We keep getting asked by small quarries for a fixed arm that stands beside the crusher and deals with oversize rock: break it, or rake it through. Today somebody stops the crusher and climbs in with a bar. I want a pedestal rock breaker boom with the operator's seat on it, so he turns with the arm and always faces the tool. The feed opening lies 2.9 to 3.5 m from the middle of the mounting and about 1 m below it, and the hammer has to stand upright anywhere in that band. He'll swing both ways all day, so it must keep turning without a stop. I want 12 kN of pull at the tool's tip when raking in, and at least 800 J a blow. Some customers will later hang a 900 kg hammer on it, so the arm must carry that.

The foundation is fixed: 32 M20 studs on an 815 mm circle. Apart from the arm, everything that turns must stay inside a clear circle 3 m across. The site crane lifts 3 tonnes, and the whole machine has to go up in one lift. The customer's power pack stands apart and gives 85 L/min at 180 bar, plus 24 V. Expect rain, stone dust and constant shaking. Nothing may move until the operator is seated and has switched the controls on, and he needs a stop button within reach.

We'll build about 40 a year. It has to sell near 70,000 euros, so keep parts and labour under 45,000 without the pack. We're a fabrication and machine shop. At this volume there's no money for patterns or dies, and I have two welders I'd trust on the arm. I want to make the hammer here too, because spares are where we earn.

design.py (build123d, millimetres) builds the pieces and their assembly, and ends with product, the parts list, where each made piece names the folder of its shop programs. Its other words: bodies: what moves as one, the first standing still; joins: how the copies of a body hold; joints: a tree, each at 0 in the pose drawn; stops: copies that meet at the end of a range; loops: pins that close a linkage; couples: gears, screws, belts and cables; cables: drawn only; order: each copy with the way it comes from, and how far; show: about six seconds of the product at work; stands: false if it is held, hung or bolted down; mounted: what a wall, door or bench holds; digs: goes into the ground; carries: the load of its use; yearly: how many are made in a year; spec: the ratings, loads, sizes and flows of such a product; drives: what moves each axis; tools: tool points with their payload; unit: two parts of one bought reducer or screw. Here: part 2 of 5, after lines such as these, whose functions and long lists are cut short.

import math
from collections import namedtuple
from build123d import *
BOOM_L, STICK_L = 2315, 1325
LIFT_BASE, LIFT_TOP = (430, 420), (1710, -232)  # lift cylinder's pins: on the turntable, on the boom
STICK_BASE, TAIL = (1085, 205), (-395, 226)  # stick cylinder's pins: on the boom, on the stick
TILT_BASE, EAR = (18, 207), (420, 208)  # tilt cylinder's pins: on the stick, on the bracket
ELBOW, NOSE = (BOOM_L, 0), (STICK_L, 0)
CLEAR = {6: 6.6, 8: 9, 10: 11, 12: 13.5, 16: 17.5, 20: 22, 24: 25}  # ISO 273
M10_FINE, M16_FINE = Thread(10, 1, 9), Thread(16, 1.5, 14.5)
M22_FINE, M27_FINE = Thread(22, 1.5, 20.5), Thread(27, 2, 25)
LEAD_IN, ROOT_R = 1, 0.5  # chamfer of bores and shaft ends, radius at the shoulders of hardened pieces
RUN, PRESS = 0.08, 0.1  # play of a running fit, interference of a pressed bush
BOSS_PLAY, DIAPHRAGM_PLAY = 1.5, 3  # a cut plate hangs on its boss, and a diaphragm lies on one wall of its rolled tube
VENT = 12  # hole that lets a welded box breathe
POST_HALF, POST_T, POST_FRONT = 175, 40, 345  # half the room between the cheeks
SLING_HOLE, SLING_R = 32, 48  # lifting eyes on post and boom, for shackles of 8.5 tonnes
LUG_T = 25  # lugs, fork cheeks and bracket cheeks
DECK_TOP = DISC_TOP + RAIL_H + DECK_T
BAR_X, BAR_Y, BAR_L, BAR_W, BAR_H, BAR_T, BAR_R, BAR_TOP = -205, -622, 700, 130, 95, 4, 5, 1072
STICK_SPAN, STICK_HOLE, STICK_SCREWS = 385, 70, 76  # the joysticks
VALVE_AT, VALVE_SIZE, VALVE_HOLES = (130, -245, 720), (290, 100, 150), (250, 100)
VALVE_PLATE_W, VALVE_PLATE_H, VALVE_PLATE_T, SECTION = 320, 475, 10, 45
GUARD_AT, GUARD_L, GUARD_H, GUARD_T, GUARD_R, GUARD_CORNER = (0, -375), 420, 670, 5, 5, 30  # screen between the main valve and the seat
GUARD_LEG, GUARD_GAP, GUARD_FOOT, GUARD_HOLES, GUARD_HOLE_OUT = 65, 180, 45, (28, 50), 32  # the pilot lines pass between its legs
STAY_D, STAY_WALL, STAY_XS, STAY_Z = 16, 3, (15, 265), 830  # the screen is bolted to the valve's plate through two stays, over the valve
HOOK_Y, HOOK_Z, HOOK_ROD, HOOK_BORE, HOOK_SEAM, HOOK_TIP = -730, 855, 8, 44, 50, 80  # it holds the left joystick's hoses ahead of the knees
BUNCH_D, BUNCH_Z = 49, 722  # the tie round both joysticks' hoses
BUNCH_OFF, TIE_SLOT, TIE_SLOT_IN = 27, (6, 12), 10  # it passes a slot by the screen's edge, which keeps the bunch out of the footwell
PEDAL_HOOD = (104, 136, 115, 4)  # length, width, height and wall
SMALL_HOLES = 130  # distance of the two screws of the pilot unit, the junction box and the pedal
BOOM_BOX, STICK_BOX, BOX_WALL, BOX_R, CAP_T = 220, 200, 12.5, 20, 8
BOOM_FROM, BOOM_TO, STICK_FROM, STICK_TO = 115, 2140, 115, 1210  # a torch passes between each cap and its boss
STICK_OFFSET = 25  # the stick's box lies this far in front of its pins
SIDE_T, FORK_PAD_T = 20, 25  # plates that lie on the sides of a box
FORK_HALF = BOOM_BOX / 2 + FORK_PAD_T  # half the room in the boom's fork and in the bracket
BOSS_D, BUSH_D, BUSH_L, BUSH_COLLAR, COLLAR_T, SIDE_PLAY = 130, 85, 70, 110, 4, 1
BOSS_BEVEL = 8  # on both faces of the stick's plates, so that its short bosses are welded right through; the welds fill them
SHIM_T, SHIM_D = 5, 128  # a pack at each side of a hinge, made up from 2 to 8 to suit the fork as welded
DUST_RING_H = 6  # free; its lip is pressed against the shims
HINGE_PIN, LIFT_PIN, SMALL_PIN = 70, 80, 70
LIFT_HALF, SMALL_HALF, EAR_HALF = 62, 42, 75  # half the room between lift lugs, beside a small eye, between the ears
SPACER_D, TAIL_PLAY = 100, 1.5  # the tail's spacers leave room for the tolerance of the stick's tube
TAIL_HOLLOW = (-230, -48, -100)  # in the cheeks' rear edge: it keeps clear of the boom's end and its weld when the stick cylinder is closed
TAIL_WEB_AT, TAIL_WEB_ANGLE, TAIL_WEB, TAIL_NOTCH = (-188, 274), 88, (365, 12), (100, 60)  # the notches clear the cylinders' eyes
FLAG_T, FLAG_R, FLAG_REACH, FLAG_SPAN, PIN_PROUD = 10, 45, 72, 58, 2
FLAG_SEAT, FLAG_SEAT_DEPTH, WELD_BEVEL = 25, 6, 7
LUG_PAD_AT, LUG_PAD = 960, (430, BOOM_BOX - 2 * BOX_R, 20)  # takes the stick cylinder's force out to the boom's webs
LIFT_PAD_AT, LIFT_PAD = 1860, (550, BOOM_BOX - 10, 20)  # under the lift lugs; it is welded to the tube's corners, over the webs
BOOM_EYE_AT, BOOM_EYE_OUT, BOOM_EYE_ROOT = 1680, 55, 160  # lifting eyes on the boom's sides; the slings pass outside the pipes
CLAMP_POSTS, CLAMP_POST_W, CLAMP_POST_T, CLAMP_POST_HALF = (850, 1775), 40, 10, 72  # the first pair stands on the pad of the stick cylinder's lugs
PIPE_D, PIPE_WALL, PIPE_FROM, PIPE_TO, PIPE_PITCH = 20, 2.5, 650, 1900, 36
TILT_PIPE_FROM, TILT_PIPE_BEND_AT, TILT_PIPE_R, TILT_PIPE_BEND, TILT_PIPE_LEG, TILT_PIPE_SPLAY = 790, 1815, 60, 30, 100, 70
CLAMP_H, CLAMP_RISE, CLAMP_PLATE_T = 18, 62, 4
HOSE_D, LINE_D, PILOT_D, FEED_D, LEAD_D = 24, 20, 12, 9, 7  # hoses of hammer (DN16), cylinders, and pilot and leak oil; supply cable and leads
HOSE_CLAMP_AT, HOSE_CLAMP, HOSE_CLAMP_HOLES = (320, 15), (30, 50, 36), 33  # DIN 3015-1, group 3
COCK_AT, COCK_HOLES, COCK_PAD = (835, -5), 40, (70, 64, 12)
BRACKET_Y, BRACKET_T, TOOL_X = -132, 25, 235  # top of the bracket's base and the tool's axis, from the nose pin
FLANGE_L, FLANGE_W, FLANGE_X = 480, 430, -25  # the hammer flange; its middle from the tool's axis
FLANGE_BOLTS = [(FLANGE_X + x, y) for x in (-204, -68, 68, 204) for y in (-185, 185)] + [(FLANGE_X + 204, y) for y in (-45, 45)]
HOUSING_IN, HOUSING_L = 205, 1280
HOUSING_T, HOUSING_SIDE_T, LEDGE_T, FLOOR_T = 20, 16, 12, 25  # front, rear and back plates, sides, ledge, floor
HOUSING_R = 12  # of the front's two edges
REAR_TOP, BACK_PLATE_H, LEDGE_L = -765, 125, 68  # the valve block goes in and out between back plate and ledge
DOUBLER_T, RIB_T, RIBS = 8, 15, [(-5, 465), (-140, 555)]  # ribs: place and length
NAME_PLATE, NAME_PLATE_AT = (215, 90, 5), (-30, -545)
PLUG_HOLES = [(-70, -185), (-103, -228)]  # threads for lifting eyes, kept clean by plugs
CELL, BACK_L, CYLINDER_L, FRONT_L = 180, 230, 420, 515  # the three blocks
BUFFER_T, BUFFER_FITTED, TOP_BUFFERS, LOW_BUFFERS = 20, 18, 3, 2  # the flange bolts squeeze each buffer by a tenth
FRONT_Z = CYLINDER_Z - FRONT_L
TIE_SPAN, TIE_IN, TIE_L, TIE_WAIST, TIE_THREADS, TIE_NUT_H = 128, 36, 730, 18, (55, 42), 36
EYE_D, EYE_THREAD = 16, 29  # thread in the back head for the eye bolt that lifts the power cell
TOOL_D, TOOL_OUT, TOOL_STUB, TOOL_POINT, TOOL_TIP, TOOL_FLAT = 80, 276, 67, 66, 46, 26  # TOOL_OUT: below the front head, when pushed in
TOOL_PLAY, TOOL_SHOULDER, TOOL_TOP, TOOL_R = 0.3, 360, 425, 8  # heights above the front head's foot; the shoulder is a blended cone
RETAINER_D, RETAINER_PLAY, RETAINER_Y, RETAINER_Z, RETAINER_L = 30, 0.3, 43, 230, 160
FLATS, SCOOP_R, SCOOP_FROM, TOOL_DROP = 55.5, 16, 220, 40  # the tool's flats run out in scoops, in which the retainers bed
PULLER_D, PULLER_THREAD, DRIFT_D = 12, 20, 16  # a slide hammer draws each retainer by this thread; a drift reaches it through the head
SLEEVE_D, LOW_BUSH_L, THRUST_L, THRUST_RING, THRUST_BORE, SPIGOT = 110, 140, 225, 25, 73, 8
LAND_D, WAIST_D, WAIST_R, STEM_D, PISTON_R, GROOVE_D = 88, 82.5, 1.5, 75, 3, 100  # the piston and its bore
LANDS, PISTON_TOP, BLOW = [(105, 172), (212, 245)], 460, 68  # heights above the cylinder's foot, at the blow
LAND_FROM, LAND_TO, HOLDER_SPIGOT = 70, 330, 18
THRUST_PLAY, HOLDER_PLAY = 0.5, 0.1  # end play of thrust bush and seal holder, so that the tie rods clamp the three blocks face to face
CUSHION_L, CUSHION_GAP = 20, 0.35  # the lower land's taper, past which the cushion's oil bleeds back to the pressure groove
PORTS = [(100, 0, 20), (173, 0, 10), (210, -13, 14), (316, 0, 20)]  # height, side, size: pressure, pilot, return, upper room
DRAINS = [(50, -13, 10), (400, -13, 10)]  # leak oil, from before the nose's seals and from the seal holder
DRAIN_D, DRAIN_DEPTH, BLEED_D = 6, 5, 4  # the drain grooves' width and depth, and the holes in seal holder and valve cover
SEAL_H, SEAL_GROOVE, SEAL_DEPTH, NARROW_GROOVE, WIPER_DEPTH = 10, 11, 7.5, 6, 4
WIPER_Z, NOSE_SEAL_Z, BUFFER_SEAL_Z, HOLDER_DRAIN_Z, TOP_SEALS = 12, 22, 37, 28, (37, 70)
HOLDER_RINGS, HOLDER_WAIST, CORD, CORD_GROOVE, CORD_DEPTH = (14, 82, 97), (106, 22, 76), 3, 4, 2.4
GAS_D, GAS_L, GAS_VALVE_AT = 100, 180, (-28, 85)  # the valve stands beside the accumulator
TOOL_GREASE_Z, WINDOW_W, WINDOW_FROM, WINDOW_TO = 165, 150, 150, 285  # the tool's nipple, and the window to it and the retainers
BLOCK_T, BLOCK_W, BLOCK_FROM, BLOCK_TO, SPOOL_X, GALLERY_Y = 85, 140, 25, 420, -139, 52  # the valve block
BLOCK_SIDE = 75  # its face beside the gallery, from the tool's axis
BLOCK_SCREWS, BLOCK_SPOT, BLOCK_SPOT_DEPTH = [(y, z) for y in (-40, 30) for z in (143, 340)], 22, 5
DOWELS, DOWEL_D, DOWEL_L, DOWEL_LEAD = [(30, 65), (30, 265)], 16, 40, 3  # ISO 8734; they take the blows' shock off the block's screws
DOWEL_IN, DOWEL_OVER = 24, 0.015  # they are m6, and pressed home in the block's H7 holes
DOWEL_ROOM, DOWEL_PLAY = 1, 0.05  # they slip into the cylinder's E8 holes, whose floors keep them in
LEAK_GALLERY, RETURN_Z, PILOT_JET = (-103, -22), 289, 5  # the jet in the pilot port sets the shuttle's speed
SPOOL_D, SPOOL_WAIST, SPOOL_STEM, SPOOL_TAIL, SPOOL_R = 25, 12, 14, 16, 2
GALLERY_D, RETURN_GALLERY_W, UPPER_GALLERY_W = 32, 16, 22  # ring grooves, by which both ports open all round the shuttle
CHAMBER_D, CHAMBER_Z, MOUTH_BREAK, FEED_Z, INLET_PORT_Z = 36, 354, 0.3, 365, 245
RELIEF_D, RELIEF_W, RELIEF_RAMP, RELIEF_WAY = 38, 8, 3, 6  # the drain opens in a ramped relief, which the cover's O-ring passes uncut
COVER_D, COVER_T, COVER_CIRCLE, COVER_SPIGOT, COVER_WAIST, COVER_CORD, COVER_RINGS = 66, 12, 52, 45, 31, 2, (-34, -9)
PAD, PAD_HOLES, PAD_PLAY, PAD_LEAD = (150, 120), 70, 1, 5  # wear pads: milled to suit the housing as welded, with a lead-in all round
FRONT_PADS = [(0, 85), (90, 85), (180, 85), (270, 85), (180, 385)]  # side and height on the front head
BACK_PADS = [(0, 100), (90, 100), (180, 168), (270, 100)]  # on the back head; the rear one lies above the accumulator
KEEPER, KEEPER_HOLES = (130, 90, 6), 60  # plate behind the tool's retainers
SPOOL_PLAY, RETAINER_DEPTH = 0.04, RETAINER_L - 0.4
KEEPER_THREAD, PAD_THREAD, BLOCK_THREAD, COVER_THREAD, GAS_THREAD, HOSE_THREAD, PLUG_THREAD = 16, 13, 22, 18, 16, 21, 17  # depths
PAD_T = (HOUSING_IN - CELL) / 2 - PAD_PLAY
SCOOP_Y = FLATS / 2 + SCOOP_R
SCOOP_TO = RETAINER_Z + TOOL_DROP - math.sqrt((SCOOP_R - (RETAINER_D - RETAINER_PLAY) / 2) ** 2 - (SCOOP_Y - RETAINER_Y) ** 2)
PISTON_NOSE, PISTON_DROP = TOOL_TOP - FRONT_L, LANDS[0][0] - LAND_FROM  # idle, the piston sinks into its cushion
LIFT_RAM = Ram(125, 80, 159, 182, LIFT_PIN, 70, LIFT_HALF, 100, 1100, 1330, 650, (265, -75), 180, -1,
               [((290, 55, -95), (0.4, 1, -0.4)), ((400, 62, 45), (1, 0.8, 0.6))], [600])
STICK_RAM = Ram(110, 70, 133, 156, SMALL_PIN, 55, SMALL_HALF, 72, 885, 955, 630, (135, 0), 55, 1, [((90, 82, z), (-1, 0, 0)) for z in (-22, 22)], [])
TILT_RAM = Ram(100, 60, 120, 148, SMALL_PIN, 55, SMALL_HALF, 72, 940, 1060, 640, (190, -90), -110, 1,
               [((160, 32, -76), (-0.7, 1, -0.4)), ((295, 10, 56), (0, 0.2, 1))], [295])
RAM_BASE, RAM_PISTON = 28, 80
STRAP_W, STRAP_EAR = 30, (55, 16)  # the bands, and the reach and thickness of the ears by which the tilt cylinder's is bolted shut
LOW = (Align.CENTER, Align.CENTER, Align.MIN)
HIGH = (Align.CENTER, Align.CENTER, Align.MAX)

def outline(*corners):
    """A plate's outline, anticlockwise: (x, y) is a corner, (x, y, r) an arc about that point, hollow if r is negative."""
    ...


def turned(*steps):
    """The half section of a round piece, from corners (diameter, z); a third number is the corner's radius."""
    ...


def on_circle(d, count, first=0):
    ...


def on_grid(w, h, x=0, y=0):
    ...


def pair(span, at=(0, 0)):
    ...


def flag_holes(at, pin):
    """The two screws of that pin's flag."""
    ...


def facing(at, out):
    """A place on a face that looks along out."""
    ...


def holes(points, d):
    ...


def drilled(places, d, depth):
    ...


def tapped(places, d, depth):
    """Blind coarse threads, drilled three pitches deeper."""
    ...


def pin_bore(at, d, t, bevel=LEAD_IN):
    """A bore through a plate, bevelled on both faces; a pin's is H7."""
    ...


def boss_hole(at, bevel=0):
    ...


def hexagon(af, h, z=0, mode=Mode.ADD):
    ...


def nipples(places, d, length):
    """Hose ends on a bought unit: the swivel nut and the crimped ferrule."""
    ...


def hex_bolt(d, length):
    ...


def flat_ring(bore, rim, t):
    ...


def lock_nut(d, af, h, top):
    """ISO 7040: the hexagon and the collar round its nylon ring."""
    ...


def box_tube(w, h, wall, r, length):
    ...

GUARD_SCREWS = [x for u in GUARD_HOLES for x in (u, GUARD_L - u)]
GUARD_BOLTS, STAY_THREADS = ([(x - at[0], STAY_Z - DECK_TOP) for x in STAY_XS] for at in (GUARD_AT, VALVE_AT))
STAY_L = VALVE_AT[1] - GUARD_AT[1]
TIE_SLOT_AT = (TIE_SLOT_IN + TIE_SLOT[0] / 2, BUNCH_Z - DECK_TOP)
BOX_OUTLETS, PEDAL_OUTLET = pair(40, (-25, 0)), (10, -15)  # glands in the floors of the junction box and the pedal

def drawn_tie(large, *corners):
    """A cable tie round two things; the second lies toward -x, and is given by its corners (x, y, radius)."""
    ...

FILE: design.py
def make_bunch_tie():
    return drawn_tie(BUNCH_D, *[(-BUNCH_OFF - TIE_SLOT_IN, side * GUARD_T / 2, 0) for side in (1, -1)])


HOOK_R = (HOOK_BORE + HOOK_ROD) / 2
HOOK_SHANK = BAR_TOP - BAR_H + HOOK_SEAM - HOOK_Z
HOOK_AT = (BAR_X - BAR_W / 2 + BAR_T + HOOK_ROD + HOOK_BORE / 2, HOOK_Y, HOOK_Z)


def make_hose_hook():
    """Its shank is welded inside the console's front flange; the origin is the middle of its bend."""
    with BuildPart() as hook:
        with BuildLine(Plane.XZ) as path:
            Line((-HOOK_R, HOOK_SHANK), (-HOOK_R, 0))
            ThreePointArc((-HOOK_R, 0), (0, -HOOK_R), (HOOK_R, 0))
            Line((HOOK_R, 0), (HOOK_R, HOOK_TIP))
        with BuildSketch(Plane.XY.offset(HOOK_SHANK)):
            with Locations((-HOOK_R, 0)):
                Circle(HOOK_ROD / 2)
        sweep(path=path.line)
    return hook.part


def make_guard_stay():
    return flat_ring(STAY_D - 2 * STAY_WALL, STAY_D, STAY_L)


def make_valve_plate():
    half, top = VALVE_PLATE_W / 2, VALVE_PLATE_H
    with BuildPart() as plate:
        extrude(outline((-half, 0), (half, 0), (half - 15, top - 15, 15), (15 - half, top - 15, 15)), VALVE_PLATE_T, dir=(0, 0, 1))
        holes(on_grid(*VALVE_HOLES, 0, VALVE_AT[2] - DECK_TOP), 10)
        holes(STAY_THREADS, 8)
    return plate.part


def make_valve_guard():
    """It lies in the xy plane, and its two feet are folded up along y = 0."""
    bend = GUARD_R + GUARD_T
    with BuildPart() as guard:
        section = outline((bend, bend, bend), (GUARD_H, 0), (GUARD_H, GUARD_T), (bend, bend, -GUARD_R), (GUARD_T, GUARD_FOOT), (0, GUARD_FOOT))
        extrude(Plane.YZ * section, GUARD_L, dir=(1, 0, 0))
        fillet(guard.edges().filter_by(Axis.Z).group_by(Axis.Y)[-1], GUARD_CORNER)
        with BuildSketch():
            with Locations((GUARD_L / 2, 0)):
                RectangleRounded(GUARD_L - 2 * GUARD_LEG, 2 * GUARD_GAP, GUARD_CORNER)
            with Locations(TIE_SLOT_AT):
                RectangleRounded(*TIE_SLOT, 1.5)
        extrude(amount=GUARD_FOOT, mode=Mode.SUBTRACT)
        drilled([facing((x, GUARD_T, GUARD_HOLE_OUT), (0, 1, 0)) for x in GUARD_SCREWS], CLEAR[6], GUARD_T)
        holes(GUARD_BOLTS, CLEAR[8])
    return guard.part


# Sections from the front: lift, stick, tilt, hammer, slew. The hammer's has one work port. Work ports on top, pilot ports below, supply at the rear end.
WORK_PORTS = [[facing((SECTION * k, y, VALVE_SIZE[2] / 2 + 45), (0, 0, 1)) for y in (-72, -30)[:1 if k == 1 else 2]] for k in range(-2, 3)]
PILOT_PORTS = [[facing((SECTION * k, y, -VALVE_SIZE[2] / 2 - 55), (0, 0, -1)) for y in (-66, -36)] for k in range(-2, 3)]
SUPPLY_PORTS = [facing((VALVE_SIZE[0] / 2 + 45, -50, z), (1, 0, 0)) for z in (-22, 22)]
TAKE_OFF = facing((VALVE_SIZE[0] / 2 - 20, -75, -VALVE_SIZE[2] / 2 - 25), (0, 0, -1))


def make_main_valve():
    length, depth, height = VALVE_SIZE
    with BuildPart() as valve:
        with Locations((0, -depth / 2, 0)):
            Box(length, depth, height)
            with Locations(*[(SECTION * (k - 2.5), -depth / 2, 0) for k in range(6)]):
                Box(2, 6, height, mode=Mode.SUBTRACT)  # joints between the sections
            with Locations(*[(SECTION * k, 0, -height / 2) for k in range(-2, 3)]):
                Box(36, 60, 30, align=HIGH)  # pilot caps
        with Locations(*[facing((SECTION * k, -depth, 20), (0, -1, 0)) for k in range(-2, 3)]):
            Cylinder(11, 22, align=LOW)  # port reliefs
        with Locations(*[facing((SECTION * k, -depth, -20), (0, -1, 0)) for k in range(-2, 3)]):
            Cylinder(13, 14, align=LOW)  # compensators, which hold each section to its own flow
        nipples([p * Pos(0, 0, -45) for p in sum(WORK_PORTS, []) + SUPPLY_PORTS], LINE_D, 45)
        nipples([p * Pos(0, 0, -25) for p in sum(PILOT_PORTS, []) + [TAKE_OFF]], PILOT_D, 25)
        drilled([facing((x, -depth, z), (0, -1, 0)) for x, z in on_grid(*VALVE_HOLES)], CLEAR[10], depth)
        drilled([facing((x, -depth, z), (0, -1, 0)) for x, z in on_grid(*VALVE_HOLES)], 30, depth - 40)
    return valve.part


PILOT_GLAND = facing((0, -55, 40), (0, -1, 0))
PILOT_UNIT_PORTS = [facing((x, 65, z), (0, 1, 0)) for z in (30, 65) for x in (-33, -11, 11, 33)]
BOX_GLANDS = [facing((x, 60, 40), (0, 1, 0)) for x in (-33, 33)] + [facing((*at, -15), (0, 0, -1)) for at in BOX_OUTLETS] + [facing((0, 20, 95), (0, 0, 1))]


def make_pilot_unit():
    with BuildPart() as unit:
        Box(SMALL_HOLES + 20, 60, 6, align=LOW)
        Box(100, 80, 95, align=LOW)
        with Locations(*[(x, 0, 95) for x in (-25, 25)]):
            Cylinder(19, 45, align=LOW)  # coils: pilot cut-off and hammer
        nipples([p * Pos(0, 0, -25) for p in PILOT_UNIT_PORTS], PILOT_D, 25)
        nipples([PILOT_GLAND * Pos(0, 0, -15)], 13, 15)
        holes([(side * SMALL_HOLES / 2, 0) for side in (-1, 1)], CLEAR[6])
    return unit.part


def make_junction_box():
    with BuildPart() as box:
        Box(105, 90, 80, align=LOW)
        fillet(box.edges().filter_by(Axis.Z), 8)
        Box(SMALL_HOLES + 20, 30, 6, align=LOW)
        nipples([p * Pos(0, 0, -15) for p in BOX_GLANDS], 13, 15)
        holes([(side * SMALL_HOLES / 2, 0) for side in (-1, 1)], CLEAR[6])
    return box.part


PEDAL_PIVOT, PEDAL_GLAND = (-42, 0, 22), facing((*PEDAL_OUTLET, -15), (0, 0, -1))


def make_pedal_base():
    length, width, height, wall = PEDAL_HOOD
    with BuildPart() as base:
        Box(length, width, height, align=LOW)  # the hood, under which the foot is pushed
        fillet(base.edges().filter_by(Axis.X).group_by(Axis.Z)[-1], 20)
        offset(amount=-wall, openings=base.faces().filter_by(Axis.X))
        with BuildSketch():
            RectangleRounded(SMALL_HOLES + 20, width, 10)
        extrude(amount=6)
        with Locations(*pair(80, PEDAL_PIVOT)):
            Box(24, 10, 32, align=LOW)
        with Locations(facing(PEDAL_PIVOT, (0, 1, 0))):
            Cylinder(3, 80)
        with Locations(PEDAL_OUTLET):
            Box(30, 60, 12, align=LOW)  # the switch
        nipples([PEDAL_GLAND * Pos(0, 0, -15)], 10, 15)
        holes([(side * SMALL_HOLES / 2, 0) for side in (-1, 1)], CLEAR[6])
    return base.part


def make_pedal_tread():
    with BuildPart() as tread:
        extrude(Plane.XZ * outline((PEDAL_PIVOT[0], PEDAL_PIVOT[2], 8), (50, 24, 4)), 34.8, both=True)
        with Locations(facing(PEDAL_PIVOT, (0, 1, 0))):
            Hole(3.05)
    return tread.part


JOYSTICK_PORTS = [facing((x, y, -135), (0, 0, -1)) for x, y in on_circle(44, 6)]
JOYSTICK_PIVOT, JOYSTICK_DOME = 8, 40


def make_joystick_body():
    with BuildPart() as body:
        with Locations((0, 0, JOYSTICK_PIVOT)):
            Sphere(JOYSTICK_DOME, arc_size1=0, align=LOW)
        Box(STICK_SCREWS + 16, STICK_SCREWS + 16, JOYSTICK_PIVOT, align=LOW)
        Cylinder(STICK_HOLE / 2 - 1, 110, align=HIGH)
        nipples([p * Pos(0, 0, -25) for p in JOYSTICK_PORTS], PILOT_D, 25)
        holes(on_grid(STICK_SCREWS, STICK_SCREWS), CLEAR[6])
    return body.part


def make_joystick_lever():
    """The grip and its bellows, about the pivot."""
    folds = [(d, 22 + 17 * k + dz) for k in range(5) for d, dz in ((82 - 10 * k, 0), (84 - 10 * k, 6), (68 - 9 * k, 13))]
    with BuildPart() as lever:
        revolve(turned((0, 22), *folds, (26, 110), (34, 116), (38, 165), (36, 191), (26, 198), (0, 198)))
        Sphere(JOYSTICK_DOME + 0.1, mode=Mode.SUBTRACT)
    return lever.part


STOP_NECK, STOP_DEEP, STOP_NUT_H, STOP_TRAVEL, STOP_PANEL = 13, 47, 6, 5, 2  # its nut is drawn for that panel


def make_button_body():
    with BuildPart() as body:
        revolve(turned((0, -STOP_NECK), (M22_FINE.d, -STOP_NECK), (M22_FINE.d, 0), (29.5, 0), (29.5, 11, 1.2), (18.2, 11), (18.2, 5), (0, 5)))
    return body.part


def make_stop_button_head():
    with BuildPart() as head:
        revolve(turned((0, 10.2), (18, 10.2), (18, 20), (40, 20, 1.5), (40, 39, 9.5), (0, 39)))
    return head.part


def make_enable_button_head():
    with BuildPart() as head:
        revolve(turned((0, 10.2), (18, 10.2), (18, 21, 2), (0, 21)))
    return head.part


def make_button_nut():
    with BuildPart() as nut:
        with Locations((0, 0, -STOP_PANEL)):
            Cylinder(29 / 2, STOP_NUT_H, align=HIGH)
        holes(on_circle(29, 12), 2.9)  # flutes for the fingers
        Hole(M22_FINE.d / 2)
    return nut.part


def make_button_contacts():
    """The coupling on the body's end, and two contact blocks."""
    with BuildPart() as contacts:
        with Locations((0, 0, -STOP_NECK)):
            Box(29.5, 29.5, 6, align=HIGH)
        with Locations((-5, 0, -STOP_DEEP), (5, 0, -STOP_DEEP)):
            Box(9.7, 38, STOP_DEEP - STOP_NECK - 6, align=LOW)
    return contacts.part


# ================================================================ boom
def make_boom_tube():
    return box_tube(BOOM_BOX, BOOM_BOX, BOX_WALL, BOX_R, BOOM_TO - BOOM_FROM)


def box_cap(box):
    with BuildPart() as cap:
        with BuildSketch():
            RectangleRounded(box - 14, box - 14, BOX_R - 7)
        extrude(amount=CAP_T)
        Hole(VENT / 2)
    return cap.part


def diaphragm(box):
    """A bulkhead that stiffens the box against twist"""
    side = box - 2 * BOX_WALL - DIAPHRAGM_PLAY
    with BuildPart() as plate:
        Box(side, side, CAP_T, align=LOW)
        chamfer(plate.edges().filter_by(Axis.Z), 20)
        holes([(side / 2, 0)], 24)  # notch for the bead of the tube's seam
        Hole(30)
    return plate.part


def make_boom_cap():
    return box_cap(BOOM_BOX)


def make_boom_diaphragm():
    return diaphragm(BOOM_BOX)


def make_foot_plate():
    with BuildPart() as plate:
        extrude(outline((0, 0, 92), (470, -58, 20), (585, 0, 25), (470, 58, 20)), SIDE_T, dir=(0, 0, 1))
        boss_hole((0, 0))
    return plate.part


def make_fork_pad():
    with BuildPart() as pad:
        extrude(outline((1950, -68, 10), (BOOM_TO - 5, -78), (BOOM_TO - 5, 78), (2025, 68, 10)), FORK_PAD_T, dir=(0, 0, 1))
    return pad.part


def make_fork_cheek(flag=False):
    with BuildPart() as cheek:
        extrude(outline((2010, -100, 10), (BOOM_L, -8, 92), (2130, 190, -100), (2070, 95, 10), (1985, -60, 10)), LUG_T, dir=(0, 0, 1))
        pin_bore(ELBOW, HINGE_PIN, LUG_T)
        holes(flag_holes(ELBOW, "elbow") * flag, 12)
    return cheek.part


def make_tapped_fork_cheek():
    return make_fork_cheek(True)


def make_lift_lug(flag=False):
    root = -BOOM_BOX / 2 - LIFT_PAD[2]
    with BuildPart() as lug:
        extrude(outline((1615, root), (*LIFT_TOP, 82), (2110, root - 15), (2110, root)), LUG_T, dir=(0, 0, 1))
        pin_bore(LIFT_TOP, LIFT_PIN, LUG_T)
        holes(flag_holes(LIFT_TOP, "lift_top") * flag, 12)
    return lug.part


def make_tapped_lift_lug():
    return make_lift_lug(True)


def boom_pad(length, width, t, r):
    with BuildPart() as pad:
        with BuildSketch():
            RectangleRounded(length, width, r)
        extrude(amount=t)
    return pad.part


def make_lift_pad():
    return boom_pad(*LIFT_PAD, 20)


def make_lug_pad():
    return boom_pad(*LUG_PAD, 15)


def make_boom_eye():
    """It stands square to the boom, so that the sling of the raised boom pulls nearly in its plane."""
    half = BOOM_EYE_ROOT / 2
    with BuildPart() as eye:
        extrude(outline((0, -half), (BOOM_EYE_OUT, 0, SLING_R), (0, half)), POST_T / 2, both=True)
        holes([(BOOM_EYE_OUT, 0)], SLING_HOLE)
    return eye.part


def make_boom_lug(flag=False):
    root = BOOM_BOX / 2 + LUG_PAD[2]
    with BuildPart() as lug:
        extrude(outline((760, root), (1150, root), (*STICK_BASE, 58), (760, root + 15)), LUG_T, dir=(0, 0, 1))
        pin_bore(STICK_BASE, SMALL_PIN, LUG_T)
        holes(flag_holes(STICK_BASE, "stick_base") * flag, 12)
    return lug.part


def make_tapped_boom_lug():
    return make_boom_lug(True)


def clamp_post(rise):
    half, top = CLAMP_POST_W / 2, rise + 32
    with BuildPart() as post:
        extrude(outline((-half, 0), (half, 0), (half - 8, top, 8), (8 - half, top, 8)), CLAMP_POST_T, dir=(0, 0, 1))
        holes([(0, rise)], 8)
    return post.part


def make_clamp_post():
    return clamp_post(CLAMP_RISE)


def make_short_clamp_post():
    return clamp_post(CLAMP_RISE - LUG_PAD[2])


def make_pipe_clamp():
    """Half of a twin clamp to DIN 3015-3."""
    with BuildPart() as half:
        Box(30, 67, CLAMP_H - 0.3, align=LOW)
        with Locations(*[facing((0, y, CLAMP_H), (1, 0, 0)) for y in (-PIPE_PITCH / 2, PIPE_PITCH / 2)]):
            Hole(PIPE_D / 2)
        Hole(CLEAR[8] / 2)
    return half.part


def make_clamp_plate():
    with BuildPart() as plate:
        Box(30, 66, CLAMP_PLATE_T, align=LOW)
        Hole(CLEAR[8] / 2)
    return plate.part


def make_boom_pipe():
    with BuildPart() as pipe:
        Cylinder(PIPE_D / 2, PIPE_TO - PIPE_FROM, align=LOW)
        Hole(PIPE_D / 2 - PIPE_WALL)
    return pipe.part


TILT_PIPE_RUN = TILT_PIPE_BEND_AT - TILT_PIPE_FROM
TILT_PIPE_TIP = Pos(TILT_PIPE_RUN, TILT_PIPE_R) * Rot(0, 0, TILT_PIPE_BEND) * Pos(TILT_PIPE_LEG, -TILT_PIPE_R)


def make_tilt_pipe():
    """Along x from its rear end, and bent toward y."""
    with BuildPart() as pipe:
        with BuildLine() as path:
            run = Line((0, 0), (TILT_PIPE_RUN, 0))
            bend = JernArc(run @ 1, run % 1, TILT_PIPE_R, TILT_PIPE_BEND)
            PolarLine(bend @ 1, TILT_PIPE_LEG, TILT_PIPE_BEND)
        with BuildSketch(Plane.YZ):
            Circle(PIPE_D / 2)
            Circle(PIPE_D / 2 - PIPE_WALL, mode=Mode.SUBTRACT)
        sweep(path=path.line)
    return pipe.part


def make_pipe_union():
    """Cutting-ring union to ISO 8434-1, with its hose end; the pipe ends at z = 0."""
    with BuildPart() as union:
        hexagon(36, 42, -20)
        Cylinder(12.5, 60, align=LOW)
        drilled([facing((0, 0, -20), (0, 0, -1))], PIPE_D, 20)
        Hole(PIPE_D / 2 - PIPE_WALL)
    return union.part


# ================================================================ hinges and pins
NIPPLE_SEAT, NIPPLE_THREAD = facing((BOSS_D / 2, 0, 0), (1, 0, 0)), 9
GREASE_GROOVES, GREASE_W, GREASE_REACH = (-50, -24), 4, HINGE_PIN / 2 + 1.3  # in the bushes


def boss_length(half):
    return 2 * (half - SHIM_T - SIDE_PLAY - COLLAR_T)


def boss(half):
    end = boss_length(half) / 2
    with BuildPart() as tube:
        Cylinder(BOSS_D / 2, 2 * end)
        Hole(BUSH_D / 2)
        chamfer(tube.edges().filter_by(GeomType.CIRCLE), LEAD_IN)
        drilled([NIPPLE_SEAT], M10_FINE.d, NIPPLE_THREAD)
        drilled([NIPPLE_SEAT], M10_FINE.core, BOSS_D / 2)
    return tube.part


def make_foot_boss():
    return boss(POST_HALF)


def make_hinge_boss():
    return boss(FORK_HALF)


def make_hinge_bush():
    """The collar takes the side thrust; it seats on the boss at z = 0. The bore closes to the pin's size as the bush is pressed in."""
    bore, out, c = HINGE_PIN + PRESS, BUSH_D + PRESS, LEAD_IN
    with BuildPart() as bush:
        revolve(turned((bore, c - BUSH_L), (bore + 2 * c, -BUSH_L), (out - 2 * c, -BUSH_L), (out, c - BUSH_L), (out, 0), (BUSH_COLLAR, 0),
                       (BUSH_COLLAR, COLLAR_T), (bore + 2 * c, COLLAR_T), (bore, COLLAR_T - c)))
        with Locations(*[(0, 0, z) for z in GREASE_GROOVES]):
            Cylinder(HINGE_PIN / 2 + 1.5, GREASE_W, align=LOW, mode=Mode.SUBTRACT)
        with Locations((0, 0, -BUSH_L)):  # the channel that feeds both grooves from the room between the bushes
            Box(GREASE_REACH, GREASE_W, BUSH_L + GREASE_GROOVES[1] + GREASE_W / 2, align=(Align.MIN, Align.CENTER, Align.MIN), mode=Mode.SUBTRACT)
    return bush.part


def make_shim_pack():
    return flat_ring(HINGE_PIN + 1, SHIM_D, SHIM_T)


def make_dust_ring():
    with BuildPart() as ring:
        bore, lip = BUSH_COLLAR - 2.5, BUSH_COLLAR + 14  # it is stretched over the bush's collar
        revolve(turned((bore, 0), (lip, 0), (lip - 4, 2), (lip, DUST_RING_H), (bore, 3.5)))
    return ring.part


def make_grease_nipple():
    with BuildPart() as nipple:
        with BuildSketch():
            RegularPolygon(11 / 2, 6, major_radius=False, rotation=30)
        extrude(amount=3)
        revolve(turned((0, -5.5), (8.8, -5.5), (10, -4.9), (10, 0), (6, 3), (4.9, 4.4), (4.9, 5.8), (6.5, 6.8), (6.5, 7.9), (3.2, 10.5), (0, 10.5)))
        drilled([facing((0, 0, -5.5), (0, 0, -1))], 2.5, 8.5)  # the way to its ball
    return nipple.part


def pin(d, half):
    """A pin through cheeks whose outer faces are 2 x half apart. Its flag sits on the pilot above z = 0; the weld fills the bevel."""
    length, shank, pilot = 2 * half + PIN_PROUD, d - RUN, FLAG_SEAT - 0.6
    with BuildPart() as bar:
        revolve(turned((0, -length), (shank - 4, -length), (shank, 2 - length), (shank, -WELD_BEVEL), (shank - 2 * WELD_BEVEL, 0), (pilot, 0, ROOT_R),
                       (pilot, FLAG_SEAT_DEPTH - 1.5), (pilot - 2, FLAG_SEAT_DEPTH - 0.5), (0, FLAG_SEAT_DEPTH - 0.5)))
    return bar.part


PIN_SIZES = dict(foot=(HINGE_PIN, POST_HALF + POST_T), hinge=(HINGE_PIN, FORK_HALF + LUG_T), lift=(LIFT_PIN, LIFT_HALF + LUG_T),
                 lug=(SMALL_PIN, SMALL_HALF + LUG_T), tail=(SMALL_PIN, STICK_BOX / 2 + SIDE_T), ear=(SMALL_PIN, EAR_HALF + LUG_T))


def make_foot_pin():
    return pin(*PIN_SIZES["foot"])


def make_hinge_pin():
    return pin(*PIN_SIZES["hinge"])


def make_lift_pin():
    return pin(*PIN_SIZES["lift"])


def make_lug_pin():
    return pin(*PIN_SIZES["lug"])


def make_tail_pin():
    return pin(*PIN_SIZES["tail"])


def make_ear_pin():
    return pin(*PIN_SIZES["ear"])


def make_pin_flag():
    with BuildPart() as flag:
        extrude(outline((0, 0, FLAG_R), *[(x, y, 17) for x, y in pair(FLAG_SPAN, (FLAG_REACH, 0))]), FLAG_T, dir=(0, 0, 1))
        Cylinder(FLAG_SEAT / 2, FLAG_SEAT_DEPTH, align=LOW, mode=Mode.SUBTRACT)
        holes(pair(FLAG_SPAN, (FLAG_REACH, 0)), CLEAR[12])
    return flag.part


def spacer(length):
    with BuildPart() as ring:
        Cylinder(SPACER_D / 2, length, align=LOW)
        Hole(SMALL_PIN / 2)
        chamfer(ring.edges().filter_by(GeomType.CIRCLE), LEAD_IN)
    return ring.part


def make_tail_spacer():
    return spacer(STICK_BOX / 2 - SMALL_HALF - TAIL_PLAY)


def make_ear_spacer():
    return spacer(EAR_HALF - SMALL_HALF)


# ================================================================ stick
def make_stick_tube():
    return box_tube(STICK_BOX, STICK_BOX, BOX_WALL, BOX_R, STICK_TO - STICK_FROM)


def make_stick_cap():
    return box_cap(STICK_BOX)


def make_stick_diaphragm():
    return diaphragm(STICK_BOX)


def make_tail_cheek(flag=False):
    with BuildPart() as cheek:
        extrude(outline((0, 0, 85), (295, -55, 20), (365, -30, 20), (320, 120, 20), (200, 252, -100), (*TILT_BASE, 80), (*TAIL, 76), TAIL_HOLLOW),
                SIDE_T, dir=(0, 0, 1))
        boss_hole((0, 0), BOSS_BEVEL)
        for at in (TAIL, TILT_BASE):
            pin_bore(at, SMALL_PIN, SIDE_T)
        holes(pair(HOSE_CLAMP_HOLES, HOSE_CLAMP_AT), 6)
        holes((flag_holes(TAIL, "tail") + flag_holes(TILT_BASE, "tilt_base")) * flag, 12)
    return cheek.part


def make_tapped_tail_cheek():
    return make_tail_cheek(True)


def make_tail_web():
    with BuildPart() as web:
        with BuildSketch():
            Rectangle(STICK_BOX, TAIL_WEB[0])
            with Locations(*pair(TAIL_WEB[0])):
                SlotOverall(2 * TAIL_NOTCH[1], TAIL_NOTCH[0], rotation=90, mode=Mode.SUBTRACT)
        extrude(amount=TAIL_WEB[1])
    return web.part


def make_nose_plate():
    with BuildPart() as plate:
        extrude(outline((1110, STICK_OFFSET - 50, 18), (*NOSE, 85), (1215, STICK_OFFSET + 55, 18), (1110, STICK_OFFSET + 50, 18)), SIDE_T, dir=(0, 0, 1))
        boss_hole(NOSE, BOSS_BEVEL)
    return plate.part


def make_cock_pad():
    with BuildPart() as pad:
        with BuildSketch():
            RectangleRounded(*COCK_PAD[:2], 8)
        extrude(amount=COCK_PAD[2])
        holes(pair(COCK_HOLES), 6)
    return pad.part


COCK_H, COCK_END = 40, 105


def make_shut_off_valve():
    with BuildPart() as valve:
        Box(56, 54, COCK_H, align=LOW)
        chamfer(valve.edges().filter_by(Axis.Z), 4)
        nipples([facing((side * 28, 0, COCK_H / 2), (side, 0, 0)) for side in (-1, 1)], HOSE_D, COCK_END - 28)
        with Locations((0, 0, COCK_H)):
            Cylinder(11, 5, align=LOW)
            Box(9, 9, 14, align=LOW)  # the square for its key
        holes(pair(COCK_HOLES), CLEAR[6])
    return valve.part


def make_hose_clamp():
    """Both halves of a clamp to DIN 3015-1."""
    with BuildPart() as clamp:
        Box(*HOSE_CLAMP, align=LOW)
        chamfer(clamp.edges().filter_by(Axis.X).group_by(Axis.Z)[-1], 2)
        with Locations(facing((0, 0, HOSE_CLAMP[2] / 2), (1, 0, 0))):
            Hole(HOSE_D / 2)
        holes(pair(HOSE_CLAMP_HOLES), CLEAR[6])
    return clamp.part


# ================================================================ cylinders: along x from the base pin, pins along z
def along_x(sketch):
    return Rot(0, 90, 0) * sketch


def ram_ports(ram):
    """Where the two hoses end."""
    return [facing(*port) * Pos(0, 0, 45) for port in ram.ports]


def ram_eye(ram, toward, reach):
    """An eye with its bush and grease nipple, and the neck that carries it."""
    half = ram.half - SIDE_PLAY
    with BuildPart() as eye:
        Cylinder(ram.eye, 2 * half - 8)
        Cylinder(ram.pin / 2 + 10, 2 * half)
        with Locations((toward * reach / 2, 0, 0)):
            Box(reach, 1.3 * ram.eye, 2 * half - 12)
        with Locations(facing((0, ram.grease * (ram.eye - 1), 0), (0, ram.grease, 0))):
            Cylinder(4, 11, align=LOW)
        Hole(ram.pin / 2)
    return eye.part


def barrel(ram):
    floor, collar = ram.neck + RAM_BASE, ram.length - 150
    roof = floor + RAM_PISTON + ram.stroke
    top = ram.tube / 2
    band = flat_ring(ram.tube - 4, ram.tube + 10, STRAP_W)
    with BuildPart() as body:
        revolve(along_x(turned((0, ram.neck), (ram.tube - 36, ram.neck), (ram.tube, ram.neck + 18), (ram.tube, collar - 14), (ram.gland - 10, collar),
                               (ram.gland - 10, ram.length - 62), (ram.gland - 18, ram.length - 60), (ram.gland - 18, ram.length - 54),
                               (ram.gland, ram.length - 52),
                               (ram.gland, ram.length - 16), (ram.rod + 26, ram.length - 16), (ram.rod + 20, ram.length), (ram.rod + 0.1, ram.length),
                               (ram.rod + 0.1, roof), (ram.bore, roof), (ram.bore, floor), (0, floor))), Axis.X)
        add(ram_eye(ram, 1, ram.neck + 2))
        for y, z in on_circle((ram.gland + ram.rod + 26) / 2, 10):  # gland bolts
            with Locations(facing((ram.length - 16, y, z), (1, 0, 0))):
                Cylinder(9, 12, align=LOW)
        with Locations(Rot(ram.valve[1], 0, 0) * Pos(ram.valve[0], top + 12, 0)):
            Box(92, 46, 80)  # over-centre holding valve
        nipples([p * Pos(0, 0, -52) for p in ram_ports(ram)], LINE_D, 52)
        with Locations(Rot(ram.pipe, 0, 0)):
            with Locations(facing((ram.valve[0] + 20, top + 14, 0), (1, 0, 0))):
                Cylinder(10, collar + 20 - ram.valve[0], align=LOW)  # feed pipe to the rod's side
            with Locations((collar + 45, top + 10, 0), (ram.valve[0] + 20, top + 10, 0)):
                Box(44, 34, 36)
            for x in ram.straps:
                with Locations(facing((x - STRAP_W / 2, 0, 0), (1, 0, 0))):
                    add(band)
                with Locations((x, top + 14, 0)):
                    Box(STRAP_W, 28, 40)  # the band's clip on the feed pipe
    return body.part


def rod(ram):
    """Drawn closed."""
    floor = ram.neck + RAM_BASE
    with BuildPart() as body:
        revolve(along_x(turned((0, floor), (ram.bore - 0.1, floor), (ram.bore - 0.1, floor + 30), (ram.bore - 12, floor + 30), (ram.bore - 12, floor + 42),
                               (ram.bore - 0.1, floor + 42), (ram.bore - 0.1, floor + RAM_PISTON), (ram.rod, floor + RAM_PISTON),
                               (ram.rod, ram.closed - ram.eye + 4), (0, ram.closed - ram.eye + 4))), Axis.X)
        add(Pos(ram.closed, 0, 0) * ram_eye(ram, -1, ram.eye + 10))
    return body.part


def make_lift_barrel():
    return barrel(LIFT_RAM)


def make_lift_rod():
    return rod(LIFT_RAM)


def make_stick_barrel():
    return barrel(STICK_RAM)


def make_stick_rod():
    return rod(STICK_RAM)


def make_tilt_barrel():
    reach, t = STRAP_EAR
    with BuildPart() as body:
        add(barrel(TILT_RAM))
        with Locations((TILT_RAM.straps[0], TILT_RAM.tube / 2, 0)):
            Box(STRAP_W, reach, t, align=(Align.CENTER, Align.MIN, Align.CENTER))  # the band's ears
            with Locations(Pos(0, reach - STRAP_W / 2, -t / 2) * Rot(180, 0, 0)):
                add(hex_bolt(10, 30))
            with Locations((0, reach - STRAP_W / 2, t / 2)):
                add(lock_nut(10, 16, 8, 10))
    return body.part


def make_tilt_rod():
    return rod(TILT_RAM)


# ================================================================ hammer bracket
EAR_FOOT = (425, BRACKET_Y)  # where the ears' front edge starts
FRONT_FOOT, FRONT_LEAN, FRONT_PLATE = (385, BRACKET_Y), 16, (305, 12)  # the front plate and its weld stand behind the base's two front threads
SCALLOP_R, SCALLOP_DEPTH = 70, 30  # in the front plate, under the rod's eye
CHEEK_BEVEL = LUG_T - 2  # no torch fits between cheek and ear, so each cheek is bevelled and welded through from outside, on a ceramic strip
EAR_HEEL = 40  # their welds run back to here, between the cheeks


def make_bracket_base():
    with BuildPart() as base:
        with BuildSketch():
            with Locations((FLANGE_X, 0)):
                RectangleRounded(FLANGE_L, FLANGE_W, 15)
        extrude(amount=BRACKET_T)
        holes(FLANGE_BOLTS, 20)
    return base.part

def make_bracket_cheek(flag=False):
    """The outer face is z = 0 on the tapped cheek, and the top on the other. The weld fills the bevel."""
    outer, root = (0, CHEEK_BEVEL) if flag else (LUG_T, LUG_T - CHEEK_BEVEL)
    with BuildPart() as cheek:
        extrude(outline((-18, BRACKET_Y), (395, BRACKET_Y), (385, -34, 10), (0, 0, 66)), LUG_T, dir=(0, 0, 1))
        with BuildSketch(Plane.YZ):
            Polygon((BRACKET_Y, outer), (BRACKET_Y + CHEEK_BEVEL, outer), (BRACKET_Y, root), align=None)
        extrude(amount=FLANGE_L, both=True, mode=Mode.SUBTRACT)
        pin_bore((0, 0), HINGE_PIN, LUG_T)
        holes(flag_holes((0, 0), "nose") * flag, 12)
    return cheek.part


def make_tapped_bracket_cheek():
    return make_bracket_cheek(True)


def make_bracket_ear(flag=False):
    with BuildPart() as ear:
        extrude(outline((EAR_HEEL, BRACKET_Y), EAR_FOOT, (*EAR, 64), (215, 50, 30), (125, -10, -60), (EAR_HEEL, BRACKET_Y + 25)), LUG_T, dir=(0, 0, 1))
        pin_bore(EAR, SMALL_PIN, LUG_T)
        holes(flag_holes(EAR, "ear") * flag, 12)
    return ear.part


def make_tapped_bracket_ear():
    return make_bracket_ear(True)


def make_bracket_front():
    with BuildPart() as plate:
        with BuildSketch():
            Rectangle(2 * EAR_HALF, FRONT_PLATE[0], align=(Align.CENTER, Align.MIN))
            with Locations((0, FRONT_PLATE[0] - SCALLOP_DEPTH + SCALLOP_R)):
                Circle(SCALLOP_R, mode=Mode.SUBTRACT)
        extrude(amount=FRONT_PLATE[1])
    return plate.part


# ================================================================ hammer housing
WALL_IN = HOUSING_IN / 2
WALL_OUT, SIDE_OUT = WALL_IN + HOUSING_T, WALL_IN + HOUSING_SIDE_T
WALL_TOP, WALL_FOOT = -BRACKET_T, FLOOR_T - HOUSING_L


def make_housing_flange():
    with BuildPart() as flange:
        with BuildSketch():
            with Locations((FLANGE_X, 0)):
                RectangleRounded(FLANGE_L - 10, FLANGE_W - 10, 15)
            Rectangle(HOUSING_IN, HOUSING_IN, mode=Mode.SUBTRACT)
        extrude(amount=BRACKET_T)
        holes(FLANGE_BOLTS, CLEAR[20])
    return flange.part


def make_housing_side():
    with BuildPart() as side:
        extrude(outline((WALL_IN, WALL_TOP), (-228, WALL_TOP), (-176, -640), (-130, -735, 46), (-190, -835, -62), (-228, -1175, -100), (-150, WALL_FOOT + 12),
                        (-150, WALL_FOOT), (WALL_IN, WALL_FOOT)), HOUSING_SIDE_T, dir=(0, 0, 1))
        holes(PLUG_HOLES, 16)
    return side.part


def make_housing_doubler():
    with BuildPart() as plate:
        extrude(outline((WALL_IN - DOUBLER_T, WALL_TOP), (-216, WALL_TOP), (-155, -590, 15), (70, -590, 15), (WALL_IN - DOUBLER_T, -430)), DOUBLER_T, dir=(0, 0, 1))
        holes(PLUG_HOLES, 16)
    return plate.part


def rib(length):
    with BuildPart() as gusset:
        extrude(outline((0, 0), (0, -length), (16, -length), (34, 60 - length), (70, -15), (70, 0)), RIB_T, dir=(0, 0, 1))
    return gusset.part


def make_short_rib():
    return rib(RIBS[0][1])


def make_long_rib():
    return rib(RIBS[1][1])


def make_name_plate():
    with BuildPart() as plate:
        with BuildSketch():
            RectangleRounded(NAME_PLATE[0] - 30, NAME_PLATE[1], 6)
        extrude(amount=NAME_PLATE[2])
    return plate.part


def make_housing_front():
    with BuildPart() as plate:
        Box(2 * SIDE_OUT, WALL_TOP - WALL_FOOT, HOUSING_T, align=(Align.CENTER, Align.MIN, Align.MIN))
        fillet(plate.edges().filter_by(Axis.Y).group_by(Axis.Z)[-1], HOUSING_R)
    return plate.part


def make_housing_rear():
    with BuildPart() as plate:
        with BuildSketch():
            Rectangle(HOUSING_IN, REAR_TOP - WALL_FOOT, align=(Align.CENTER, Align.MIN))
            with Locations((0, FRONT_Z + (WINDOW_FROM + WINDOW_TO) / 2 - WALL_FOOT)):
                RectangleRounded(WINDOW_W, WINDOW_TO - WINDOW_FROM, 12, mode=Mode.SUBTRACT)
        extrude(amount=HOUSING_T)
    return plate.part


def make_housing_ledge():
    with BuildPart() as plate:
        Box(HOUSING_IN, LEDGE_L, LEDGE_T, align=(Align.CENTER, Align.MIN, Align.MIN))
    return plate.part


def make_housing_back():
    """In line with the rear wall: the back head's rear pad bears on it."""
    with BuildPart() as plate:
        Box(HOUSING_IN, BACK_PLATE_H, HOUSING_T, align=(Align.CENTER, Align.MIN, Align.MIN))
    return plate.part


def make_housing_floor():
    with BuildPart() as plate:
        with BuildSketch():
            with Locations((-14, 0)):
                RectangleRounded(2 * WALL_OUT + 44, 2 * SIDE_OUT + 20, 14)
            Circle(TOOL_D / 2 + 8, mode=Mode.SUBTRACT)
        extrude(amount=FLOOR_T)
    return plate.part


def make_top_buffer():
    with BuildPart() as pad:
        with BuildSketch():
            RectangleRounded(HOUSING_IN - 0.4, HOUSING_IN - 0.4, 12)
            with Locations(*on_grid(TIE_SPAN, TIE_SPAN)):  # room for the tie rods' nuts
                Circle(25, mode=Mode.SUBTRACT)
            Circle(20, mode=Mode.SUBTRACT)
        extrude(amount=BUFFER_T)
    return pad.part


def make_low_buffer():
    with BuildPart() as pad:
        with BuildSketch():
            RectangleRounded(HOUSING_IN - 0.4, HOUSING_IN - 0.4, 25)
            Circle(TOOL_D / 2 + 8, mode=Mode.SUBTRACT)
        extrude(amount=BUFFER_T)
    return pad.part


PAD_SINK, PAD_SCREW_L = 17.92, 20  # ISO 10642 M8


def make_wear_pad():
    with BuildPart() as pad:
        with BuildSketch():
            RectangleRounded(*PAD, 10)
        extrude(amount=PAD_T)
        chamfer(pad.edges().group_by(Axis.Z)[-1], PAD_LEAD)
        with Locations(*[(x, 0, PAD_T) for x in (-PAD_HOLES / 2, PAD_HOLES / 2)]):
            CounterSinkHole(CLEAR[8] / 2, PAD_SINK / 2 + 2, counter_sink_angle=90)
    return pad.part


# ================================================================ the hammer's power cell
TIES = on_grid(TIE_SPAN, TIE_SPAN)


def cell_face(angle, z, across=0):
    """A place on a side of a block: 0 is the front, 180 the rear."""
    return Rot(0, 0, angle) * Pos(CELL / 2, across, z) * Plane.YZ.location


def rear(y, z, x=-CELL / 2):
    return facing((x, y, z), (-1, 0, 0))


def pad_screws(pads):
    return [cell_face(angle, z, side * PAD_HOLES / 2) for angle, z in pads for side in (-1, 1)]


def dowel_holes(places, d, depth):
    drilled(places, d, depth)
    with Locations(*places):
        Cone(d / 2, d / 2 + LEAD_IN, LEAD_IN, align=HIGH, mode=Mode.SUBTRACT)


DOWEL_SOCKETS = [rear(y, z) for y, z in DOWELS], DOWEL_D + DOWEL_PLAY, DOWEL_L - DOWEL_IN + DOWEL_ROOM  # places, size and depth, in the cylinder
DOWEL_SEATS = [facing((-CELL / 2, y, z), (1, 0, 0)) for y, z in DOWELS], DOWEL_D, DOWEL_IN  # and in the valve block
KEEPER_SCREWS = [rear(0, RETAINER_Z + side * KEEPER_HOLES / 2) for side in (-1, 1)]
RETAINER_HOLES = [rear(side * RETAINER_Y, RETAINER_Z) for side in (-1, 1)]
DRIFT_HOLES = [cell_face(0, RETAINER_Z, side * RETAINER_Y) for side in (-1, 1)]
TOOL_NIPPLE, GAS_PORT = rear(0, TOOL_GREASE_Z), rear(*GAS_VALVE_AT)
PORT_REACH, DRAIN_REACH = (CELL - LAND_D) / 2 - 1, (CELL - TOOL_D) / 2


def make_front_head():
    c, seat = LEAD_IN, FRONT_L - THRUST_L
    with BuildPart() as head:
        Box(CELL, CELL, FRONT_L, align=LOW)
        revolve(turned((0, 0), (SLEEVE_D + 2 * c, 0), (SLEEVE_D, c), (SLEEVE_D, LOW_BUSH_L), (TOOL_D + 4, LOW_BUSH_L), (TOOL_D + 4, seat), (SLEEVE_D, seat),
                       (SLEEVE_D, FRONT_L - c), (SLEEVE_D + 2 * c, FRONT_L), (0, FRONT_L)), mode=Mode.SUBTRACT)
        drilled(RETAINER_HOLES, RETAINER_D, RETAINER_DEPTH)
        with Locations(*[place * Pos(0, 0, -RETAINER_DEPTH) for place in RETAINER_HOLES]):
            Cone(0, RETAINER_D / 2, 0.3 * RETAINER_D, align=HIGH, mode=Mode.SUBTRACT)  # the drill's point
        drilled(DRIFT_HOLES, DRIFT_D, CELL - RETAINER_DEPTH)
        tapped([(x, y, FRONT_L) for x, y in TIES], 24, TIE_IN + 5)
        tapped(pad_screws(FRONT_PADS), 8, PAD_THREAD)
        tapped(KEEPER_SCREWS, 10, KEEPER_THREAD)
        drilled([TOOL_NIPPLE], M10_FINE.d, NIPPLE_THREAD)
        drilled([TOOL_NIPPLE], M10_FINE.core, CELL / 2)
    return head.part


def make_hammer_cylinder():
    """From the foot up: wiper, U-cup, buffer seal, drain groove, cushion, the grooves of the four ports, and the upper drain's relief."""
    c = LEAD_IN
    with BuildPart() as block:
        Box(CELL, CELL, CYLINDER_L, align=LOW)
        revolve(turned((0, 0), (SLEEVE_D + 0.2 + 2 * c, 0), (SLEEVE_D + 0.2, c), (SLEEVE_D + 0.2, SPIGOT, ROOT_R), (TOOL_D, SPIGOT),
                       (TOOL_D, LAND_FROM - PISTON_R), (TOOL_D + 2 * PISTON_R, LAND_FROM), (LAND_D, LAND_FROM), (LAND_D, LAND_TO),
                       (SLEEVE_D, LAND_TO, ROOT_R), *HOLDER_RELIEF, (SLEEVE_D, CYLINDER_L - c), (SLEEVE_D + 2 * c, CYLINDER_L), (0, CYLINDER_L)),
                mode=Mode.SUBTRACT)
        for z, depth, width in ((WIPER_Z, WIPER_DEPTH, NARROW_GROOVE), (NOSE_SEAL_Z, SEAL_DEPTH, SEAL_GROOVE), (BUFFER_SEAL_Z, SEAL_DEPTH, NARROW_GROOVE),
                                (DRAINS[0][0] - DRAIN_D / 2, DRAIN_DEPTH, DRAIN_D)):
            with Locations((0, 0, z)):
                Cylinder(TOOL_D / 2 + depth, width, align=LOW, mode=Mode.SUBTRACT)
        for z, y, d in PORTS:
            with Locations((0, 0, z)):
                Cylinder(GROOVE_D / 2, d + 2, mode=Mode.SUBTRACT)
            drilled([rear(y, z)], d, PORT_REACH)
        drilled([rear(y, z) for z, y, _ in DRAINS], DRAIN_D - 1, DRAIN_REACH)
        holes(TIES, CLEAR[24])
        tapped([rear(y, z) for y, z in BLOCK_SCREWS], 12, BLOCK_THREAD)
        dowel_holes(*DOWEL_SOCKETS)
    return block.part


def make_back_head():
    c = LEAD_IN
    with BuildPart() as head:
        Box(CELL, CELL, BACK_L, align=LOW)
        revolve(turned((0, 0), (SLEEVE_D + 2 * c, 0), (SLEEVE_D, c), (SLEEVE_D, HOLDER_SPIGOT), (GAS_D, HOLDER_SPIGOT), (GAS_D, GAS_L), (0, GAS_L)),
                mode=Mode.SUBTRACT)
        holes(TIES, CLEAR[24])
        drilled([GAS_PORT], M16_FINE.d, GAS_THREAD)
        drilled([GAS_PORT], M16_FINE.core, CELL / 2)
        tapped(pad_screws(BACK_PADS), 8, PAD_THREAD)
        tapped([(0, 0, BACK_L)], EYE_D, EYE_THREAD)
    return head.part


def make_low_bush():
    out, c = SLEEVE_D + PRESS, LEAD_IN
    with BuildPart() as bush:
        revolve(turned((TOOL_D + 6, 0), (out, 0), (out, LOW_BUSH_L - c), (out - 2 * c, LOW_BUSH_L), (TOOL_D, LOW_BUSH_L), (TOOL_D, 3)))
    return bush.part


def make_thrust_bush():
    """Guides the tool's head and takes the arm's push from its shoulder, on a cone."""
    out, c, ring, top = SLEEVE_D + PRESS, LEAD_IN, TOOL_SHOULDER - FRONT_L + THRUST_L, THRUST_L + SPIGOT - THRUST_PLAY
    with BuildPart() as bush:
        revolve(turned((TOOL_D + 4, 0), (out - 2 * c, 0), (out, c), (out, top - c), (out - 2 * c, top), (TOOL_D + 6, top),
                       (TOOL_D + 6, ring + THRUST_RING, ROOT_R), (THRUST_BORE, ring + THRUST_RING),
                       (THRUST_BORE, ring + (TOOL_D - THRUST_BORE) / 2), (TOOL_D, ring), (TOOL_D, 2)))
    return bush.part


def make_tool():
    """z = 0 is the front head's foot, with the tool pushed in."""
    shank = TOOL_D - TOOL_PLAY
    on_cone = lambda d: TOOL_SHOULDER + (TOOL_D - d) / 2
    with BuildPart() as tool:
        revolve(turned((0, -TOOL_OUT), (TOOL_FLAT, -TOOL_OUT), (TOOL_TIP, 8 - TOOL_OUT), (TOOL_D - 12, TOOL_POINT / 2 - TOOL_OUT),
                       (shank, TOOL_POINT - TOOL_OUT), (shank, on_cone(shank)), (TOOL_STUB, on_cone(TOOL_STUB), TOOL_R),
                       (TOOL_STUB, TOOL_TOP - 2), (TOOL_STUB - 4, TOOL_TOP), (0, TOOL_TOP)))
        with BuildSketch(Plane.YZ):
            with Locations(*[(side * SCOOP_Y, (SCOOP_FROM + SCOOP_TO) / 2) for side in (-1, 1)]):
                SlotCenterToCenter(SCOOP_TO - SCOOP_FROM, 2 * SCOOP_R, rotation=90)
        extrude(amount=TOOL_D, both=True, mode=Mode.SUBTRACT)
    return tool.part


def make_tool_retainer():
    with BuildPart() as bar:
        Cylinder((RETAINER_D - RETAINER_PLAY) / 2, RETAINER_L, align=HIGH)
        chamfer(bar.edges().filter_by(GeomType.CIRCLE), LEAD_IN)
        tapped([(0, 0, 0)], PULLER_D, PULLER_THREAD)
    return bar.part


def make_keeper():
    with BuildPart() as plate:
        with BuildSketch():
            RectangleRounded(*KEEPER[:2], 10)
        extrude(amount=KEEPER[2])
        holes(pair(KEEPER_HOLES), CLEAR[10])
    return plate.part


def make_piston():
    nose, land, stem = (d - RUN for d in (TOOL_D, LAND_D, STEM_D))
    (a, b), (c, d) = LANDS
    with BuildPart() as piston:
        revolve(turned((0, PISTON_NOSE), (nose - 5, PISTON_NOSE), (nose, PISTON_NOSE + 6), (nose, a, PISTON_R), (LAND_D - CUSHION_GAP, a),
                       (land, a + CUSHION_L), (land, b), (WAIST_D, b, WAIST_R), (WAIST_D, c, WAIST_R), (land, c), (land, d), (stem, d, PISTON_R),
                       (stem, PISTON_TOP - 6), (stem - 5, PISTON_TOP), (0, PISTON_TOP)))
    return piston.part


HOLDER_L = CYLINDER_L - LAND_TO + HOLDER_SPIGOT - HOLDER_PLAY


def ring_groove(inner, outer, low, high):
    revolve(turned((inner, low), (outer, low), (outer, high), (inner, high)), mode=Mode.SUBTRACT)


HOLDER_BLEEDS = [facing((side * HOLDER_WAIST[0] / 2, 0, HOLDER_DRAIN_Z), (side, 0, 0)) for side in (-1, 1)]


def make_seal_holder():
    """Oil that passes its land is led off to the waist outside, before it reaches the oil cup and the gas cup."""
    waist, waist_from, waist_to = HOLDER_WAIST
    with BuildPart() as holder:
        Cylinder(SLEEVE_D / 2 - RUN / 2, HOLDER_L, align=LOW)
        Hole(STEM_D / 2)
        chamfer(holder.edges().filter_by(GeomType.CIRCLE), LEAD_IN)
        Cone(STEM_D / 2 + PISTON_R, STEM_D / 2, PISTON_R, align=LOW, mode=Mode.SUBTRACT)
        with Locations(*[(0, 0, z) for z in TOP_SEALS]):
            Cylinder(STEM_D / 2 + SEAL_DEPTH, SEAL_GROOVE, align=LOW, mode=Mode.SUBTRACT)
        with Locations((0, 0, HOLDER_DRAIN_Z)):
            Cylinder(STEM_D / 2 + DRAIN_DEPTH, DRAIN_D, mode=Mode.SUBTRACT)
        for z in HOLDER_RINGS:
            ring_groove(SLEEVE_D - 2 * CORD_DEPTH, SLEEVE_D, z - CORD_GROOVE / 2, z + CORD_GROOVE / 2)
        ring_groove(waist, SLEEVE_D, waist_from, waist_to)
        drilled(HOLDER_BLEEDS, BLEED_D, (waist - STEM_D) / 2)
    return holder.part


BLOCK_REAR = -CELL / 2 - BLOCK_T
GALLERY_ENDS = [facing((SPOOL_X, GALLERY_Y, BLOCK_TO), (0, 0, 1)), facing((SPOOL_X, GALLERY_Y, BLOCK_FROM), (0, 0, -1))]
CROSS_HOLES = [facing((SPOOL_X, BLOCK_SIDE, z), (0, 1, 0)) for z in (PORTS[0][0], FEED_Z)]
LEAK_ENDS = [facing((*LEAK_GALLERY, BLOCK_TO), (0, 0, 1)), facing((*LEAK_GALLERY, BLOCK_FROM), (0, 0, -1))]
HOSE_PORTS = [rear(GALLERY_Y, INLET_PORT_Z, BLOCK_REAR), rear(LEAK_GALLERY[1], RETURN_Z, BLOCK_REAR)]
PORT_FACES = [facing((-CELL / 2, y, z), (1, 0, 0)) for z, y, d in PORTS + DRAINS]
BLOCK_SEATS = [rear(y, z, BLOCK_REAR) for y, z in BLOCK_SCREWS]
COVER_HOLES = [(SPOOL_X + x, y, BLOCK_TO) for x, y in on_circle(COVER_CIRCLE, 4)]
PORT_SEAT, PORT_DEPTH, CROSS_DEPTH, HOSE_WAY, LEAK_THREAD = 28, -CELL / 2 - SPOOL_X, BLOCK_SIDE + 8, 18, 13
# The ways in from the mating face: place, size and depth. The pilot's return and both drains end at the leak gallery.
BLOCK_WAYS = [(face, d, depth) for face, (_, _, d), depth in zip(PORT_FACES, PORTS + DRAINS, (PORT_DEPTH, 28, 18, PORT_DEPTH, 18, 18))]
BLOCK_WAYS += [(PORT_FACES[1], PILOT_JET, PORT_DEPTH), (PORT_FACES[5], RELIEF_WAY, PORT_DEPTH)]
SPOOL_GALLERIES = [[(SPOOL_D, z - w / 2), (GALLERY_D, z - w / 2, ROOT_R), (GALLERY_D, z + w / 2, ROOT_R), (SPOOL_D, z + w / 2)]
                   for z, w in ((RETURN_Z, RETURN_GALLERY_W), (PORTS[3][0], UPPER_GALLERY_W))]
